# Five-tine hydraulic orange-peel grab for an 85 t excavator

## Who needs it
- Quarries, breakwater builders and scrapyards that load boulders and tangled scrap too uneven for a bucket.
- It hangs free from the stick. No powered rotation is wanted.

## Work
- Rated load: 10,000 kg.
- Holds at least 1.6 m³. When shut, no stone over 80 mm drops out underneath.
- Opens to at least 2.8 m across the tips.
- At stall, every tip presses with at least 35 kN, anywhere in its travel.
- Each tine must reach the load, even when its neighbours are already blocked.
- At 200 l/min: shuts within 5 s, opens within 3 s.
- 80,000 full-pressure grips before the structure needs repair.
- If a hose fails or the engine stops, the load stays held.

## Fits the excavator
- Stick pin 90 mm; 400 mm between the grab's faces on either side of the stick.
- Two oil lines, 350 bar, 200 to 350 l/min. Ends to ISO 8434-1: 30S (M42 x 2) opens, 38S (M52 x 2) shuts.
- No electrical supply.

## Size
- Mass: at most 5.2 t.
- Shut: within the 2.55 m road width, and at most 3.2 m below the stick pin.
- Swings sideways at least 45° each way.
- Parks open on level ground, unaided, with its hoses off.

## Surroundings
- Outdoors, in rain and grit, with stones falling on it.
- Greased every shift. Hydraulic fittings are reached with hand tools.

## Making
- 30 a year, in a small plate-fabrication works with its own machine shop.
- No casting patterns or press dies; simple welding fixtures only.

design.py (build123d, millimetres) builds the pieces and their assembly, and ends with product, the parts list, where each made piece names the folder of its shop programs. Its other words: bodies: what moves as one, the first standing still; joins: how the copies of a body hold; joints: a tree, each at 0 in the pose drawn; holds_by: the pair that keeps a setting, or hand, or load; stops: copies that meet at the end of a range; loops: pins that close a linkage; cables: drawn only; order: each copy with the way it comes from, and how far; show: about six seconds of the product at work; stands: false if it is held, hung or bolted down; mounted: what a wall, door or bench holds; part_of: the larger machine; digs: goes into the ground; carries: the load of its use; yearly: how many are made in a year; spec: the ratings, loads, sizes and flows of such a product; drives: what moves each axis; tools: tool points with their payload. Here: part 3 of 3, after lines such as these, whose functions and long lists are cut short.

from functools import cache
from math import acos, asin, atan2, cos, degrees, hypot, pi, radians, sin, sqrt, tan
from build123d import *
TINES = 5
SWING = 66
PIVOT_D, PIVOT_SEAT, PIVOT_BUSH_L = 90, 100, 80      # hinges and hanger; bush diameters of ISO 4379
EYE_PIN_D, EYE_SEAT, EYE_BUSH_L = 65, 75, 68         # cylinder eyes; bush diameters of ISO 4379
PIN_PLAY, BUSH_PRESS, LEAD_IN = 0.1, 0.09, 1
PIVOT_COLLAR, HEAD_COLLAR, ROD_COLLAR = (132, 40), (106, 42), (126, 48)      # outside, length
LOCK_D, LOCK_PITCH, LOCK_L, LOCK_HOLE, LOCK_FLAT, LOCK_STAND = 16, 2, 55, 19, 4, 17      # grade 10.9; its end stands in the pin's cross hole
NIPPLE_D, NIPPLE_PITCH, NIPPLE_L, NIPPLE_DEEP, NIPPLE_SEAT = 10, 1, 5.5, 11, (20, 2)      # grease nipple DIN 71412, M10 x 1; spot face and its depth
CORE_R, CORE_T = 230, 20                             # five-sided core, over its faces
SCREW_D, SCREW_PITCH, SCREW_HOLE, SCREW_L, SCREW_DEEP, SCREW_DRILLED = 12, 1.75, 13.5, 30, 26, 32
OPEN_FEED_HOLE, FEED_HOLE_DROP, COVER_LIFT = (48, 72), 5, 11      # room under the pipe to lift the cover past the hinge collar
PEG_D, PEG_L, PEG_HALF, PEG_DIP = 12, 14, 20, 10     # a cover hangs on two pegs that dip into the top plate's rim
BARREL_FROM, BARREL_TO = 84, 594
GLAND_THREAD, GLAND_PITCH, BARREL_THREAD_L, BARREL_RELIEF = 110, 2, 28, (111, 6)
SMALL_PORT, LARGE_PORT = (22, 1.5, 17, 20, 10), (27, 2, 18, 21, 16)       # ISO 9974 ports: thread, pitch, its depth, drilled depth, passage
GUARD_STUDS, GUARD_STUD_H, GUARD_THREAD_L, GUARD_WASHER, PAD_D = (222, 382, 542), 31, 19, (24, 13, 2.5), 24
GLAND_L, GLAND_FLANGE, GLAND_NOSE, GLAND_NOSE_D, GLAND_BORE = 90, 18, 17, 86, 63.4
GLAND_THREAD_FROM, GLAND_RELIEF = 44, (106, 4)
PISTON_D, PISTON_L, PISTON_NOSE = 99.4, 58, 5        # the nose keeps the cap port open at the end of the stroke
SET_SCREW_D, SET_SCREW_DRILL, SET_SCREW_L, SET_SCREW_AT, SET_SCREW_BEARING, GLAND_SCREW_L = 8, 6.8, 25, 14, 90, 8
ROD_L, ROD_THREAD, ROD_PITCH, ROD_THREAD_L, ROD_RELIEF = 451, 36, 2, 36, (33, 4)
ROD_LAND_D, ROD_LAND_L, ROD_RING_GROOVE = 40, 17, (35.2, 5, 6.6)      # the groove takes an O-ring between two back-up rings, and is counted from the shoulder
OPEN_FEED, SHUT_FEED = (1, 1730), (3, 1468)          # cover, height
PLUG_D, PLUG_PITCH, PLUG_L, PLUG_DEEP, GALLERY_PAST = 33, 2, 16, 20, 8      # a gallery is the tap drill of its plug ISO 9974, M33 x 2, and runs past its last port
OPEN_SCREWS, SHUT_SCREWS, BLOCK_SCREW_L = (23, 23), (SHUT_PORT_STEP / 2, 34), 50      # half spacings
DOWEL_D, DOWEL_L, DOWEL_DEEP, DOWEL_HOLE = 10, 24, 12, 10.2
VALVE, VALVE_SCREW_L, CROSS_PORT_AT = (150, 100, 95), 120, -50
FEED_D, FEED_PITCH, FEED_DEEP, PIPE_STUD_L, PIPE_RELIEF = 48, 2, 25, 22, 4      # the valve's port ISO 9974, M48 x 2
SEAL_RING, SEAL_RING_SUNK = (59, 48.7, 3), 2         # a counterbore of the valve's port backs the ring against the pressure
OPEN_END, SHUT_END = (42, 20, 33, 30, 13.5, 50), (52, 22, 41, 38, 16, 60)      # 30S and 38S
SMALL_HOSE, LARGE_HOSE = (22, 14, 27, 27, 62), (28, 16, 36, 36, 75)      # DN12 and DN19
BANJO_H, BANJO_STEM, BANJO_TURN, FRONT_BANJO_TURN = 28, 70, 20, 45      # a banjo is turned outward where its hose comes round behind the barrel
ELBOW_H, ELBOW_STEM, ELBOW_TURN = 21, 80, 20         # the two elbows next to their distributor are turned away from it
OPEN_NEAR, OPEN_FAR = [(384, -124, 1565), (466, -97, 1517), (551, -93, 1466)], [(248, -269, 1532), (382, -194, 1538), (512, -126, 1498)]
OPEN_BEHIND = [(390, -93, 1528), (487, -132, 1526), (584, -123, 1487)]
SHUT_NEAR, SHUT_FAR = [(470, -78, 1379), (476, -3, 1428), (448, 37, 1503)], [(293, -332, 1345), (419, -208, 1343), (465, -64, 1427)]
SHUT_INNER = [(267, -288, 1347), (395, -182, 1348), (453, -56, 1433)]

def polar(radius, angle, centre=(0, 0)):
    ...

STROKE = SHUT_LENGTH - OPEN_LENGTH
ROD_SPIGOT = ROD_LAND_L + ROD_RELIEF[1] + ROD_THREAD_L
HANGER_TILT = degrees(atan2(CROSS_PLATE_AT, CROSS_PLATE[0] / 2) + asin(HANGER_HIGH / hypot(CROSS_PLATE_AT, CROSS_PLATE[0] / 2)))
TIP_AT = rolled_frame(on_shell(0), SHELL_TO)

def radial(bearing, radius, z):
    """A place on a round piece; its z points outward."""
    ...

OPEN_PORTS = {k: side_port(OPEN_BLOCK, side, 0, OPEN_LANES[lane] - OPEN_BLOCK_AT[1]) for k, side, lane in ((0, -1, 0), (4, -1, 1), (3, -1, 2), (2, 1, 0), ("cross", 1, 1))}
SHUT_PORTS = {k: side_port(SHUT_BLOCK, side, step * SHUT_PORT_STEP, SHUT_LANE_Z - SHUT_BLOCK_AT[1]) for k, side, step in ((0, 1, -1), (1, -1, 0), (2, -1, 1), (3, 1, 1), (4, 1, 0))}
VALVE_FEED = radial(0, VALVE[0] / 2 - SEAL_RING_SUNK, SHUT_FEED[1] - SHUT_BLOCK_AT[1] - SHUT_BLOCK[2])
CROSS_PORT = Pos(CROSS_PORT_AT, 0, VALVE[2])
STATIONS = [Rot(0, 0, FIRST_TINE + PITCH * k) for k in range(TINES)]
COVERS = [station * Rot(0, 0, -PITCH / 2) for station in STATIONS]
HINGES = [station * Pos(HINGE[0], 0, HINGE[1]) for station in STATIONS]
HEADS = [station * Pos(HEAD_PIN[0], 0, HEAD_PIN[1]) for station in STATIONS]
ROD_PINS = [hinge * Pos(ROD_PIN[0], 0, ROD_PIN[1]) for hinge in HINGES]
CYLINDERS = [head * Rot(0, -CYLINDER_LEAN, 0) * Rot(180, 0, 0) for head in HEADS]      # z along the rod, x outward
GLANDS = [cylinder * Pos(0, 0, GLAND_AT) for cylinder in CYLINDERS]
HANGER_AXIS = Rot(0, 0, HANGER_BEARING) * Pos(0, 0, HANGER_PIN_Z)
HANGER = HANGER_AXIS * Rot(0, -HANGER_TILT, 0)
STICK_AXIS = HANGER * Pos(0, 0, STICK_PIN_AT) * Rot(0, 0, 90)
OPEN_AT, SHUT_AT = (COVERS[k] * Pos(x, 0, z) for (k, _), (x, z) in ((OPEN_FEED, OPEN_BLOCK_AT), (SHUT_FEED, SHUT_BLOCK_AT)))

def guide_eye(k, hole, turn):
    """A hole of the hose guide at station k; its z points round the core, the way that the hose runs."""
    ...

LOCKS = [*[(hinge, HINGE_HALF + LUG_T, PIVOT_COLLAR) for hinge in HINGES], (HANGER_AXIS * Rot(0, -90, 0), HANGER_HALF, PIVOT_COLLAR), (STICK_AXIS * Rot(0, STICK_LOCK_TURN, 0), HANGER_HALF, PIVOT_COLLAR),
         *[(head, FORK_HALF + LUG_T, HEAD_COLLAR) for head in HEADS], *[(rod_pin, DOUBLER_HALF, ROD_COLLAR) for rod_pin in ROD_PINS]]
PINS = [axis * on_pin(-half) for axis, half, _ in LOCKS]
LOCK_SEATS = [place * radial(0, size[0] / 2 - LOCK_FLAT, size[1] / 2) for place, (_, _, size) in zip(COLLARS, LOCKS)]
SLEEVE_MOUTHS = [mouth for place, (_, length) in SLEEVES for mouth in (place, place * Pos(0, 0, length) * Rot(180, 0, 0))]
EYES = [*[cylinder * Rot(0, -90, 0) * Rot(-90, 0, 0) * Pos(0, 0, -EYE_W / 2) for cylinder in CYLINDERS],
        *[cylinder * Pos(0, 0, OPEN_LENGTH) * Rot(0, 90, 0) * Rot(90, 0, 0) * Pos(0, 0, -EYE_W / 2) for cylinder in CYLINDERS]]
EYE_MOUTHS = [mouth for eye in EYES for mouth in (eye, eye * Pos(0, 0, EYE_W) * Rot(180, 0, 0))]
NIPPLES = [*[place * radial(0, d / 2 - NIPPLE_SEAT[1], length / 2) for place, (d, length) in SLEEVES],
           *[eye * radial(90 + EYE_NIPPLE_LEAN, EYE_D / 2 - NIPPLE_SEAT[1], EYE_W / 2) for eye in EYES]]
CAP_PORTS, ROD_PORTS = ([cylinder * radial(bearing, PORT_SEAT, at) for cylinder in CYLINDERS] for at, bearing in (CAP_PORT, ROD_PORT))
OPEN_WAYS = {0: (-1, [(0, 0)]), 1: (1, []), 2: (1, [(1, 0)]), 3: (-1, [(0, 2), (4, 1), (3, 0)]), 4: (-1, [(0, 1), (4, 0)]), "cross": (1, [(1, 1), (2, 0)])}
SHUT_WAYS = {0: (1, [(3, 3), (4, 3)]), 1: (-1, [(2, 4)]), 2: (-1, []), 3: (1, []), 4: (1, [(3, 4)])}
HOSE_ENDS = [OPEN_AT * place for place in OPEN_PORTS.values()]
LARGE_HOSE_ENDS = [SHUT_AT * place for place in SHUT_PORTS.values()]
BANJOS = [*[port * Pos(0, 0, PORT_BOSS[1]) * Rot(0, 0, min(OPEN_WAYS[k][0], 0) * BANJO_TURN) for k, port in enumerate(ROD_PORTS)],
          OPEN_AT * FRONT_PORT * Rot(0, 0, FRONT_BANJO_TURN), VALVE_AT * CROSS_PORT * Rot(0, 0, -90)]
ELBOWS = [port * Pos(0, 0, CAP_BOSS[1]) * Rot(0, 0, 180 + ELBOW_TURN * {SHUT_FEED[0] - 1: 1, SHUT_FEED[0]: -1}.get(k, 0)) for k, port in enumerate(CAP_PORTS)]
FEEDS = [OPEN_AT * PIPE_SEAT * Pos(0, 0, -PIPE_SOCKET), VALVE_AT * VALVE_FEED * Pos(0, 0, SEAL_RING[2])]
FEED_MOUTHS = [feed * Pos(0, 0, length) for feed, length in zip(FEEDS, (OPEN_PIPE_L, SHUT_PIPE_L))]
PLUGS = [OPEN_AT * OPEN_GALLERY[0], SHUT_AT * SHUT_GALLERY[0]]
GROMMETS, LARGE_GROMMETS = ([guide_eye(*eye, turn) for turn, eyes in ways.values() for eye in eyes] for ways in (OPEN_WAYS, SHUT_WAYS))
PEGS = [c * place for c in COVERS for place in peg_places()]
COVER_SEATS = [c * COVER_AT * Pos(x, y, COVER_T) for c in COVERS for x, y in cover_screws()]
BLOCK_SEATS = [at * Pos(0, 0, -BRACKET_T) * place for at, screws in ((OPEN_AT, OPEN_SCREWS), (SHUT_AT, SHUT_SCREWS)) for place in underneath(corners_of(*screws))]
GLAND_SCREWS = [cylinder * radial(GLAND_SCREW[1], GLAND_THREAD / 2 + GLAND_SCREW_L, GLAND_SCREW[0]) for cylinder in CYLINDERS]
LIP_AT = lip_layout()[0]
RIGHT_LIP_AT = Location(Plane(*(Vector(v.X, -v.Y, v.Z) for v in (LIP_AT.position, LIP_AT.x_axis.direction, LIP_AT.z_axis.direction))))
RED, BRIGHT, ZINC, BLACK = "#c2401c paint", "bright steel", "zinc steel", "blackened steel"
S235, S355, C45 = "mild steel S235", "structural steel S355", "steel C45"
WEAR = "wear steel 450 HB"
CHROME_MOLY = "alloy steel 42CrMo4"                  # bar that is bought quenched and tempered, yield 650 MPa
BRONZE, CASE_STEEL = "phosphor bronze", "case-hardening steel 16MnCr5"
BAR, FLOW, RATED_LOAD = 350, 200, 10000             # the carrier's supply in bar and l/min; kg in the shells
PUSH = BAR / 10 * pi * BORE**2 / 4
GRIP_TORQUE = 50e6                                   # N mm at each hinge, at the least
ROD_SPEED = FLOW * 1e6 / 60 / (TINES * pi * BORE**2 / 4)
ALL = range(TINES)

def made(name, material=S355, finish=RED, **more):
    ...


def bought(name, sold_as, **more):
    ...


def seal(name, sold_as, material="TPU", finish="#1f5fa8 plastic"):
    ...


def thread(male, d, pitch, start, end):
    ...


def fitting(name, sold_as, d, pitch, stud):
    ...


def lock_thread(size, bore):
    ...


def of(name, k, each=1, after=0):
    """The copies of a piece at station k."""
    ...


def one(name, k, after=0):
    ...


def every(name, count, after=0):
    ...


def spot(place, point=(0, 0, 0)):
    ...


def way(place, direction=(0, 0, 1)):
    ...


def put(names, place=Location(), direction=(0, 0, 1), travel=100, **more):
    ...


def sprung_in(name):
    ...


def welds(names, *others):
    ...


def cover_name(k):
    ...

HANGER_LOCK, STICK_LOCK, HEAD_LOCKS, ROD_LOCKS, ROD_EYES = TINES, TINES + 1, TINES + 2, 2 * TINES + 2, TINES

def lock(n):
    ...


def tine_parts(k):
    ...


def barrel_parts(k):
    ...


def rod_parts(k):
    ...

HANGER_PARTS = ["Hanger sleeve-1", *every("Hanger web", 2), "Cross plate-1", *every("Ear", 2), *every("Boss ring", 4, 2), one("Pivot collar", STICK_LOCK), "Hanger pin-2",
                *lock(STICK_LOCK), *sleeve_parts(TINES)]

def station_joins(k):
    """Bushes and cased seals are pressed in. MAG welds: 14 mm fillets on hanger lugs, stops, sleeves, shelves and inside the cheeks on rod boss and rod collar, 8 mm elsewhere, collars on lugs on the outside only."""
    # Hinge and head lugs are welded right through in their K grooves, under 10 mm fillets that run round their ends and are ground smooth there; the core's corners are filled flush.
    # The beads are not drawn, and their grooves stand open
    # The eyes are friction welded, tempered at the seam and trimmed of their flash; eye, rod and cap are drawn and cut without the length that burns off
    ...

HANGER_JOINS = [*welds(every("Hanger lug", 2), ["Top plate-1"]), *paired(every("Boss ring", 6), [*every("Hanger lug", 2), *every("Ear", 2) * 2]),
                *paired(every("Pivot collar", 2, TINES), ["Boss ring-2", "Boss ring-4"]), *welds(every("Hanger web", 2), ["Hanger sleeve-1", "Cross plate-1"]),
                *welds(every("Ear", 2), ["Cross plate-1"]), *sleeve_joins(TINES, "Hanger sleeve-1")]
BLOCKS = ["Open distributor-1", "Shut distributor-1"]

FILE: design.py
HYDRAULIC_JOINS = [*welds(["Open bracket-1"], every("Core plate", 2, OPEN_FEED[0] - 1)), *welds(["Shut bracket-1"], every("Hinge lug", 2, 2 * SHUT_FEED[0] - 1)),
                   ["Open feed pipe-1", BLOCKS[0], "weld"], *([dowel, block, "press"] for n, block in enumerate(BLOCKS) for dowel in of("Dowel", n, 2))]


def station_joints(k):
    across = way(STATIONS[k], (0, 1, 0))
    return [{"name": f"tine {k + 1}", "type": "hinge", "on": "body", "moves": f"tine {k + 1}", "at": spot(HINGES[k]), "axis": across, "range": [0, SWING]},
            {"name": f"barrel {k + 1}", "type": "hinge", "on": "body", "moves": f"barrel {k + 1}", "at": spot(HEADS[k]), "axis": across},
            {"name": f"rod {k + 1}", "type": "slide", "on": f"barrel {k + 1}", "moves": f"rod {k + 1}", "at": spot(GLANDS[k]), "axis": way(CYLINDERS[k]), "range": [0, STROKE]}]


OUT, LEFT, RIGHT, BELOW = (1, 0, 0), (0, 1, 0), (0, -1, 0), (0, 0, -1)
SIDE_WAYS = (RIGHT, LEFT)


def sleeve_steps(n):
    mouths = SLEEVE_MOUTHS[2 * n:2 * n + 2]
    return [*(put(name, mouth, BELOW) for piece in ("Pivot bush", "Pivot seal") for name, mouth in zip(of(piece, n, 2), mouths)),
            put(one("Grease nipple", n), NIPPLES[n], travel=20)]


def eye_steps(n):
    return [put(one("Eye bush", n), EYES[n]), *(put(name, mouth, BELOW) for name, mouth in zip(of("Eye seal", n, 2), EYE_MOUTHS[2 * n:])),
            put(one("Grease nipple", n, TINES + 1), NIPPLES[TINES + 1 + n], travel=20)]


def locked_screw_steps(screw, nut, seat, length):
    """A screw goes in with its lock nut run up to its head."""
    return [{"group": screw, "steps": [{"put": [screw]}, put(nut, seat, BELOW, length)]}, put(f"@{screw}", seat, travel=length)]


def pin_steps(name, n):
    return [put(name, PINS[n], BELOW, 2 * LOCKS[n][1] + 2 * PIVOT_COLLAR[1]), *locked_screw_steps(*lock(n), LOCK_SEATS[n], LOCK_L)]


def screw_steps(screws, first_washer, direction, travel):
    return [put(names, direction=direction, travel=travel) for names in (every("Lock washer", len(screws), first_washer), screws)]


def tine_steps(k):
    at, (right, left), (inner_right, inner_left) = HINGES[k], of("Cheek", k, 2), of("Inner doubler", k, 2)
    lined = {"group": f"left cheek {k + 1}", "steps": [{"put": [left]}, put(inner_left, at, RIGHT)]}
    return [{"put": [right]}, put(inner_right, at, LEFT), put(one("Rod boss", k), at, LEFT), *(put(one(name, k), at, LEFT, 250) for name in ("Hinge sleeve", "Bulkhead", "Belly plate", "Back")),
            lined, put(f"@left cheek {k + 1}", at, LEFT),
            *(put(name, at, side) for name, side in zip(of("Doubler", k, 2), SIDE_WAYS)), put(one("Rod collar", k), at, LEFT),
            put(one("Shell", k), at, (-0.6, 0, -0.8), 400), put(one("Tip", k), at * TIP_AT, travel=150),
            *(put(name, at, side, 200) for name, side in zip(of("Gusset", k, 2), SIDE_WAYS)),
            put(one("Right lip", k), at * RIGHT_LIP_AT, RIGHT), put(one("Left lip", k), at * LIP_AT, LEFT), *sleeve_steps(k)]


def cylinder_steps(k):
    at, gland = CYLINDERS[k], GLANDS[k]
    barrel = [{"put": [one("Barrel", k)]}, put(one("Cap boss", k), CAP_PORTS[k]), put(one("Port boss", k), ROD_PORTS[k]), put(of("Guard stud", k, 3), at, OUT),
              {"group": f"cap {k + 1}", "steps": [{"put": [one("Cap", k)]}, put(one("Eye", k), at, BELOW)]}, put(f"@cap {k + 1}", at, BELOW), *eye_steps(k)]
    sealed = [{"put": [one("Gland", k)]}, *(sprung_in(one(name, k)) for name in ("Rod guide band", "Buffer seal", "Rod seal", "Support ring", "Gland O-ring")), put(one("Wiper", k), gland, travel=20)]
    rod = [{"put": [one("Rod", k)]}, put(one("Eye", ROD_EYES + k), at), *eye_steps(ROD_EYES + k),
           {"group": f"gland {k + 1}", "steps": sealed}, put(f"@gland {k + 1}", at, BELOW, ROD_L + ROD_SPIGOT + GLAND_L),
           *map(sprung_in, of("Piston support ring", k, 2)), sprung_in(one("Piston O-ring", k)), put(one("Piston", k), at, BELOW), put(one("Piston set screw", k), at * Rot(0, 0, SET_SCREW_BEARING), OUT, 40),
           sprung_in(one("Piston seal", k)), *map(sprung_in, of("Piston guide band", k, 2))]
    return [*barrel, {"group": f"rod {k + 1}", "steps": rod}, put(f"@rod {k + 1}", at, travel=BARREL_TO),
            put(one("Gland set screw", k), GLAND_SCREWS[k], travel=20), put(one("Banjo", k), ROD_PORTS[k], travel=30), put(one("Elbow", k), CAP_PORTS[k], travel=30),
            *(put(names, at, OUT) for names in (one("Guard", k), of("Guard washer", k, 3), of("Guard nut", k, 3)))]


def body_steps():
    core = [put(one("Core plate", k), STATIONS[k], OUT) for k in ALL]
    return [{"put": [one("Core plate", 0)]}, core[1], put(every("Shelf", 2), STATIONS[3], OUT, 2 * CORE_R), *core[2:], put("Base plate-1", direction=BELOW), put("Top plate-1"),
            put("Open bracket-1", OPEN_AT, OUT), *(put(one("Hose guide", k), STATIONS[k], OUT) for k in ALL),
            *(step for k in ALL for step in (put(of("Hinge lug", k, 2), STATIONS[k], OUT, 200), put(one("Stop plate", k), STATIONS[k], OUT, 400), put(one("Pivot collar", k), STATIONS[k], LEFT, 60),
                                             put(of("Head lug", k, 2), STATIONS[k], OUT, 200), put(one("Head collar", k), STATIONS[k], LEFT, 60))),
            put("Shut bracket-1", SHUT_AT, OUT), put(every("Hanger lug", 2)), *(put(name, HANGER_AXIS, side) for name, side in zip(every("Boss ring", 2), SIDE_WAYS)), put(one("Pivot collar", HANGER_LOCK), HANGER_AXIS, LEFT)]


def hanger_steps():
    return [{"put": ["Hanger sleeve-1"]}, *(put(name, HANGER, side) for name, side in zip(every("Hanger web", 2), SIDE_WAYS)), put("Cross plate-1", HANGER), put(every("Ear", 2), HANGER),
            *(put(name, STICK_AXIS, side) for name, side in zip(every("Boss ring", 4, 2), SIDE_WAYS + SIDE_WAYS[::-1])), put(one("Pivot collar", STICK_LOCK), STICK_AXIS, LEFT),
            *sleeve_steps(TINES), *pin_steps("Hanger pin-2", STICK_LOCK)]


def station_steps(k):
    at = STATIONS[k]
    return [{"group": f"tine {k + 1}", "steps": tine_steps(k)}, put(f"@tine {k + 1}", at, OUT, 500), put(of("Pivot washer", k, 2), at, BELOW, 250), *pin_steps(one("Hinge pin", k), k),
            {"group": f"cylinder {k + 1}", "steps": cylinder_steps(k)}, {"put": [f"@cylinder {k + 1}"], "path": [way(at, (45, 0, 47)), way(at, (190, 0, 350))]},
            put(of("Eye washer", k, 2), CYLINDERS[k], OUT, 200), *pin_steps(one("Head pin", k), HEAD_LOCKS + k),
            {"put": of("Eye washer", ROD_EYES + k, 2), "path": [way(CYLINDERS[k], (85, 0, 0)), [0, 0, 250]]}, *pin_steps(one("Rod pin", k), ROD_LOCKS + k)]


def hydraulic_steps():
    """Each distributor is made up on the bench and set on its bracket from outside; the valve goes on in place, as when it is changed."""
    opening = [{"put": [BLOCKS[0]]}, put("Open feed pipe-1", FEEDS[0]), put("Gallery plug-1", PLUGS[0], travel=30), put(of("Dowel", 0, 2), direction=BELOW, travel=30)]
    shutting = [{"put": [BLOCKS[1]]}, put("Gallery plug-2", PLUGS[1], travel=30), put(of("Dowel", 1, 2), direction=BELOW, travel=30)]
    blocks = [step for n, (steps, at) in enumerate(((opening, OPEN_AT), (shutting, SHUT_AT)))
              for step in ({"group": BLOCKS[n], "steps": steps}, {"put": [f"@{BLOCKS[n]}"], "path": [[0, 0, DOWEL_L], way(at, (400, 0, 0))]},
                           *screw_steps(of("Block screw", n, 4), len(COVER_SEATS) + 4 * n, BELOW, BLOCK_SCREW_L))]
    valve = [{"group": "valve", "steps": [{"put": ["Holding valve-1"]}, put("Flange O-ring-1", direction=BELOW, travel=10)]}, {"put": ["@valve"], "path": [[0, 0, 10], way(SHUT_AT, (400, 0, 0))]},
             *screw_steps(every("Valve screw", 4), len(COVER_SEATS + BLOCK_SEATS), (0, 0, 1), VALVE_SCREW_L),
             {"group": "shut feed", "steps": [{"put": ["Shut feed pipe-1"]}, put("Seal ring-1", FEEDS[1], BELOW, 30)]}, put("@shut feed", FEEDS[1], travel=30)]
    ends = [*(put(one(name, n), place, travel=20) for name, places in (("Hose end", HOSE_ENDS), ("Large hose end", LARGE_HOSE_ENDS), ("Grommet", GROMMETS), ("Large grommet", LARGE_GROMMETS))
              for n, place in enumerate(places)),
            *(put(one("Banjo", n), BANJOS[n], travel=20) for n in range(TINES, len(BANJOS)))]
    return [*blocks, *valve, *ends]

def cover_steps(k):
    """A cover is unhooked, lifted a little, drawn off over its feed pipe, and taken upward."""
    unhook = polar(PEG_L + 2, PEG_DIP)
    moves = ((unhook[0], 0, unhook[1]), (4, 0, COVER_LIFT - unhook[1]), (170, 0, 0), (150, 0, 300))
    return [{"group": cover_name(k), "steps": [{"put": [cover_name(k)]}, put(of("Cover peg", k, 2), PEGS[2 * k], BELOW, 20)]},
            {"put": [f"@{cover_name(k)}"], "path": [way(COVERS[k], move) for move in moves]},
            *(put(of(name, k, 4), COVERS[k], OUT, 40) for name in ("Lock washer", "Cover screw"))]


def banjo_mouth(n):
    return BANJOS[n] * radial(0, BANJO_STEM, BANJO_H / 2)


# Where the hoses leave the distributors; z runs along the hose.
OPEN_MOUTHS = {**{k: place * Pos(0, 0, SMALL_HOSE[-1]) for k, place in zip(OPEN_PORTS, HOSE_ENDS)}, OPEN_FEED[0]: banjo_mouth(TINES)}
SHUT_MOUTHS = {k: place * Pos(0, 0, LARGE_HOSE[-1]) for k, place in zip(SHUT_PORTS, LARGE_HOSE_ENDS)}


def hose(size, start, turn, eyes, loop, body, end):
    """From a distributor through its guides, and in a free loop to the fitting at its end."""
    fixed = [start, *(guide_eye(*eye, turn) for eye in eyes)]
    return {"d": size[0], "finish": "black rubber", "through": [*(["body", spot(place), way(place)] for place in fixed), *([on, point] for on, point in zip(("body", "body", body), loop)), [body, spot(end), way(end, BELOW)]]}


def hoses(k):
    opening = [OPEN_BEHIND, OPEN_NEAR, OPEN_FAR, OPEN_BEHIND, OPEN_BEHIND][k]
    shutting = [(x, y * SHUT_WAYS[k][0], z) for x, y, z in [SHUT_INNER, SHUT_FAR, SHUT_NEAR, SHUT_NEAR, SHUT_FAR][k]]
    return [hose(SMALL_HOSE, OPEN_MOUTHS[k], *OPEN_WAYS[k], [spot(STATIONS[k], point) for point in opening], f"barrel {k + 1}", banjo_mouth(k)),
            hose(LARGE_HOSE, SHUT_MOUTHS[k], *SHUT_WAYS[k], [spot(STATIONS[k], point) for point in shutting], f"barrel {k + 1}", ELBOWS[k] * radial(0, ELBOW_STEM, ELBOW_H))]


def oil(feed_mouth, hose_mouth, size):
    """From a feed pipe's mouth, through its distributor, to a hose."""
    return {"of": "hydraulic oil", "bar": BAR, "in": spot(feed_mouth, (0, 0, -20)), "out": spot(hose_mouth, (0, 0, -10)), "bore": size[-1] - 1}


def port_thread(place, d, pitch, deep):
    return {"male": False, "d": d, "pitch": pitch, "from": spot(place), "to": spot(place, (0, 0, -deep))}


product = {
    "name": "Five-tine hydraulic orange-peel grab",
    "yearly": 30,
    "pieces": {
        **{k: v for name in ("Base plate", "Core plate", "Shelf", "Top plate", "Hinge lug", "Stop plate", "Head lug", "Hanger lug", "Boss ring", "Open bracket", "Shut bracket", "Hose guide",
                             "Hinge sleeve", "Cheek", "Doubler", "Inner doubler", "Rod boss", "Back", "Belly plate", "Bulkhead", "Gusset", "Hanger sleeve", "Hanger web", "Cross plate", "Ear",
                             "Eye", "Cap", "Cap boss", "Port boss", "Open distributor", "Open feed pipe") for k, v in made(name).items()},
        **made("Guard stud", threads=[thread(True, SCREW_D, SCREW_PITCH, GUARD_STUD_H - GUARD_THREAD_L, GUARD_STUD_H)]),
        **made("Pivot collar", threads=lock_thread(PIVOT_COLLAR, PIVOT_D)), **made("Head collar", threads=lock_thread(HEAD_COLLAR, EYE_PIN_D)), **made("Rod collar", threads=lock_thread(ROD_COLLAR, EYE_PIN_D)),
        **made("Cover", S235), **made("Shut feed cover", S235), **made("Open feed cover", S235), **made("Guard", S235), **made("Cover peg", S235),
        **made("Shell", WEAR), **made("Left lip", WEAR), **made("Right lip", WEAR), **made("Tip", WEAR),
        **made("Hinge pin", CHROME_MOLY), **made("Head pin", CHROME_MOLY), **made("Rod pin", CHROME_MOLY), **made("Hanger pin", CHROME_MOLY, "chrome"),
        **made("Pivot bush", BRONZE, "bronze"), **made("Eye bush", CASE_STEEL, BRIGHT), **made("Pivot washer", BRONZE, "bronze"), **made("Eye washer", BRONZE, "bronze"),
        **made("Barrel", threads=[thread(False, GLAND_THREAD, GLAND_PITCH, BARREL_TO - BARREL_THREAD_L, BARREL_TO)]),
        **made("Gland", C45, threads=[thread(True, GLAND_THREAD, GLAND_PITCH, GLAND_THREAD_FROM, GLAND_L - GLAND_FLANGE - GLAND_RELIEF[1])]),
        **made("Rod", CHROME_MOLY, "chrome", threads=[thread(True, ROD_THREAD, ROD_PITCH, -ROD_SPIGOT, ROD_THREAD_L - ROD_SPIGOT)]),
        **made("Piston", C45, BRIGHT, threads=[thread(False, ROD_THREAD, ROD_PITCH, 0, PISTON_L - ROD_LAND_L - LEAD_IN)]),
        **made("Shut distributor", C45, ZINC), **made("Shut feed pipe", threads=[thread(True, FEED_D, FEED_PITCH, -PIPE_STUD_L, -SEAL_RING[2] - PIPE_RELIEF)]),
        **bought("Cover screw", f"ISO4762 M{SCREW_D}x{SCREW_L}", finish=BLACK), **bought("Block screw", f"ISO4762 M{SCREW_D}x{BLOCK_SCREW_L}", finish=BLACK),
        **bought("Valve screw", f"ISO4762 M{SCREW_D}x{VALVE_SCREW_L}", finish=BLACK), **bought("Dowel", f"ISO2338 {DOWEL_D}x{DOWEL_L}"),
        **bought("Lock washer", "wedge-locking washer pair M12, 13 x 19.5 x 2.5", material="steel", finish=BLACK),
        **bought("Guard nut", f"ISO7040 M{SCREW_D}", finish=RED), **bought("Guard washer", f"ISO7089 M{SCREW_D}", finish=RED),
        **bought("Gland set screw", f"ISO4026 M{SET_SCREW_D}x{GLAND_SCREW_L}"),
        **bought("Lock screw", f"ISO4017 M{LOCK_D}x{LOCK_L}", finish=RED), **bought("Lock nut", f"ISO4032 M{LOCK_D}", finish=RED), **bought("Piston set screw", f"ISO4026 M{SET_SCREW_D}x{SET_SCREW_L}"),
        **bought("Grease nipple", "grease nipple DIN 71412 A M10x1", material="steel", finish=ZINC, threads=[thread(True, NIPPLE_D, NIPPLE_PITCH, 0, -NIPPLE_L)]),
        **seal("Pivot seal", "cased pin dust seal 90 x 100 x 4"), **seal("Eye seal", "cased pin dust seal 65 x 75 x 4"), **seal("Wiper", "cased rod wiper 63 x 75 x 7"),
        **seal("Rod seal", "rod seal U-ring 63 x 78 x 12.5, 400 bar"), **seal("Buffer seal", "buffer seal 63 x 78.5 x 6.3, 500 bar"), **seal("Piston seal", "piston seal 100 x 85 x 12.5, 400 bar"),
        **bought("Rod guide band", "guide tape 25 x 1.5, fabric-reinforced phenolic", material="phenolic laminate", finish="#6b4a2a plastic", flexible=True),
        **bought("Piston guide band", "guide tape 12 x 1.5, fabric-reinforced phenolic", material="phenolic laminate", finish="#6b4a2a plastic", flexible=True),
        **seal("Gland O-ring", "ORING 93x4", "rubber NBR", "black rubber"), **seal("Piston O-ring", "ORING 35x3", "rubber NBR", "black rubber"),
        **bought("Support ring", "back-up ring 93.6 x 100 x 1.3, PTFE", material="PTFE", finish="white plastic", flexible=True),
        **bought("Piston support ring", "back-up ring 35.2 x 40 x 1.3, PTFE", material="PTFE", finish="white plastic", flexible=True),
        **seal("Flange O-ring", "ORING 38x3.5", "rubber NBR", "black rubber"),
        **seal("Grommet", "split grommet for a 22 mm hose, hole 34, plate 10", "rubber NBR", "black rubber"),
        **seal("Large grommet", "split grommet for a 28 mm hose, hole 44, plate 10", "rubber NBR", "black rubber"),
        **bought("Seal ring", "bonded seal washer M48, 48.7 x 59 x 3, steel and NBR", material="steel", finish=ZINC),
        **fitting("Gallery plug", "screw plug M33x2 with captive seal, 400 bar", PLUG_D, PLUG_PITCH, PLUG_L),
        **fitting("Hose end", "hose end DN12 with stud M22x1.5, 420 bar", *SMALL_PORT[:2], SMALL_HOSE[1]),
        **fitting("Banjo", "banjo hose end DN12 with hollow screw M22x1.5, 400 bar", *SMALL_PORT[:2], SMALL_HOSE[1]),
        **fitting("Large hose end", "hose end DN19 with stud M27x2, 420 bar", *LARGE_PORT[:2], LARGE_HOSE[1]),
        **fitting("Elbow", "hose end DN19 with adjustable stud elbow M27x2, 400 bar", *LARGE_PORT[:2], LARGE_HOSE[1]),
        **bought("Open pipe cap", "blanking cap ISO 8434-1 30S M42x2", material="steel", finish=RED, threads=[thread(False, OPEN_END[0], FEED_PITCH, 0, 2 - OPEN_END[1])]),
        **bought("Shut pipe cap", "blanking cap ISO 8434-1 38S M52x2", material="steel", finish=RED, threads=[thread(False, SHUT_END[0], FEED_PITCH, 0, 2 - SHUT_END[1])]),
        **bought("Holding valve", "pilot-operated check valve with two vented cross-over reliefs at 380 bar, flange DN32, 600 l/min, 420 bar", material="steel", finish=ZINC,
                 threads=[port_thread(VALVE_FEED, FEED_D, FEED_PITCH, FEED_DEEP), port_thread(CROSS_PORT, *SMALL_PORT[:3])]),
    },
    "bodies": {"body": ["Base plate-1"], "hanger": HANGER_PARTS,
               **{f"{name} {k + 1}": parts(k) for k in ALL for name, parts in (("tine", tine_parts), ("barrel", barrel_parts), ("rod", rod_parts))}},
    "joins": [*(join for k in ALL for join in station_joins(k)), *HANGER_JOINS, *HYDRAULIC_JOINS],
    "joints": [*(joint for k in ALL for joint in station_joints(k)),
               {"name": "hanger", "type": "hinge", "on": "body", "moves": "hanger", "at": spot(HANGER_AXIS), "axis": way(HANGER_AXIS, LEFT), "range": [0, 2 * HANGER_TILT], "holds_by": "load"}],
    "loops": [{"between": [f"rod {k + 1}", f"tine {k + 1}"], "at": spot(ROD_PINS[k]), "axis": way(STATIONS[k], LEFT)} for k in ALL],
    "stops": [*({"joint": f"tine {k + 1}", "at": end, "between": [of("Cheek", k, 2)[0], stop]} for k in ALL for end, stop in ((0, "Base plate-1"), (SWING, one("Stop plate", k)))),
              *({"joint": "hanger", "at": end, "between": ["Cross plate-1", "Top plate-1"]} for end in (0, 2 * HANGER_TILT))],
    # The five cylinders share one supply and are not steered singly; they pull 166 kN, and their brake is the one holding valve, which holds against opening and if a feed hose fails, but not if a branch hose does
    "drives": [{"joint": f"rod {k + 1}", "by": [one("Barrel", k), one("Piston", k)], "rated": round(PUSH), "peak": round(PUSH), "speed": round(ROD_SPEED), "brake": True} for k in ALL],
    # The five shells share the rated load; a fifth of it is put at each tip
    "tools": [{"on": one("Tip", k), "at": spot(HINGES[k] * TIP_AT), "payload_kg": RATED_LOAD / TINES} for k in ALL],
    # Supply: the carrier's auxiliary circuit, 350 bar and 200 to 350 l/min, on two feed pipes, whose transport caps come off for its hoses. There is nothing electric.
    # Shutting: shut feed pipe, check of the holding valve, shut distributor, five DN19 hoses, cap ends; 13.5 litres in 4 s.
    # Opening: open feed pipe, open distributor, five DN12 hoses, rod ends; 8.1 litres in 2.4 s. The cross line pilots the check open at 4 to 1.
    # The cap ends then return 1.66 times the supply, up to 580 l/min: the valve bears 600, and the shut feed pipe's 32 mm bore takes it at 12 m/s.
    # Speed: both ports of each barrel are throttles. They brake a tine that gets the whole flow while the others stall, or that slips off its load, and keep the tines from falling ahead of the oil.
    # Stop: the carrier's valve and lockout lever cut both feeds, and the check keeps the tines shut.
    # Overload: at 380 bar, whatever their back pressure, one relief lets the cap ends off through the cross line into the rod ends, whose surplus leaves by the open feed
    # and the carrier's port relief; the other lets the rod ends off into the shut feed.
    # Hoses: compact spiral, 420 bar working and 1,680 bar burst. DN12: least bend radius 100 mm, up to 100 l/min. DN19: 120 mm, up to 160 l/min.
    "cables": [*(cable for k in ALL for cable in hoses(k)), hose(SMALL_HOSE, OPEN_MOUTHS["cross"], *OPEN_WAYS["cross"], [], "body", banjo_mouth(TINES + 1))],
    # Before painting, the tines are fitted once for trial, to set the stop plates; that round is left out
    "order": [*body_steps(), *hydraulic_steps(), *(step for k in ALL for step in station_steps(k)), *(step for k in ALL for step in cover_steps(k)),
              *(put(name, feed, travel=30) for name, feed in zip(("Open pipe cap-1", "Shut pipe cap-1"), FEEDS)),
              {"group": "hanger", "steps": hanger_steps()}, put("@hanger", travel=400), put(of("Pivot washer", TINES, 2), HANGER_AXIS, OUT, 250), *pin_steps("Hanger pin-1", HANGER_LOCK)],
    "show": [{"move": {"hanger": HANGER_TILT}, "seconds": 1},
             {"move": {f"rod {k + 1}": STROKE for k in ALL}, "seconds": 3},
             {"move": {"hanger": HANGER_TILT + 20}, "seconds": 0.6}, {"move": {"hanger": HANGER_TILT}, "seconds": 0.6},
             {"move": {f"rod {k + 1}": 0 for k in ALL}, "seconds": 2}],
    "stands": False,
    "mounted": ["Hanger pin-2"],
    "part_of": "excavator",
    "carries": [{"on": every("Shell", TINES), "newtons": round(9.81 * RATED_LOAD)}],
    "digs": [copy for name in ("Tip", "Shell", "Left lip", "Right lip", "Back") for copy in every(name, TINES)] + every("Cheek", 2 * TINES),
    "spec": {"grams": 4570000,
             "work": [{"drive": f"rod {k + 1}", "by": "fluid", "out": f"tine {k + 1}", "travel": SWING, "newtons": GRIP_TORQUE, "rated": round(PUSH)} for k in ALL],
             "loads": [{"in": name, "bar": BAR} for name in ("Barrel-1", *BLOCKS, "Open feed pipe-1", "Shut feed pipe-1")],
             "flows": [oil(feed, mouths[k], size) for feed, mouths, size in zip(FEED_MOUTHS, (OPEN_MOUTHS, SHUT_MOUTHS), (SMALL_PORT, LARGE_PORT)) for k in (0, SHUT_FEED[0])],
             "mates": [[pipe, f"M{end[0]}x{FEED_PITCH}"] for pipe, end in (("Open feed pipe-1", OPEN_END), ("Shut feed pipe-1", SHUT_END))]},
}
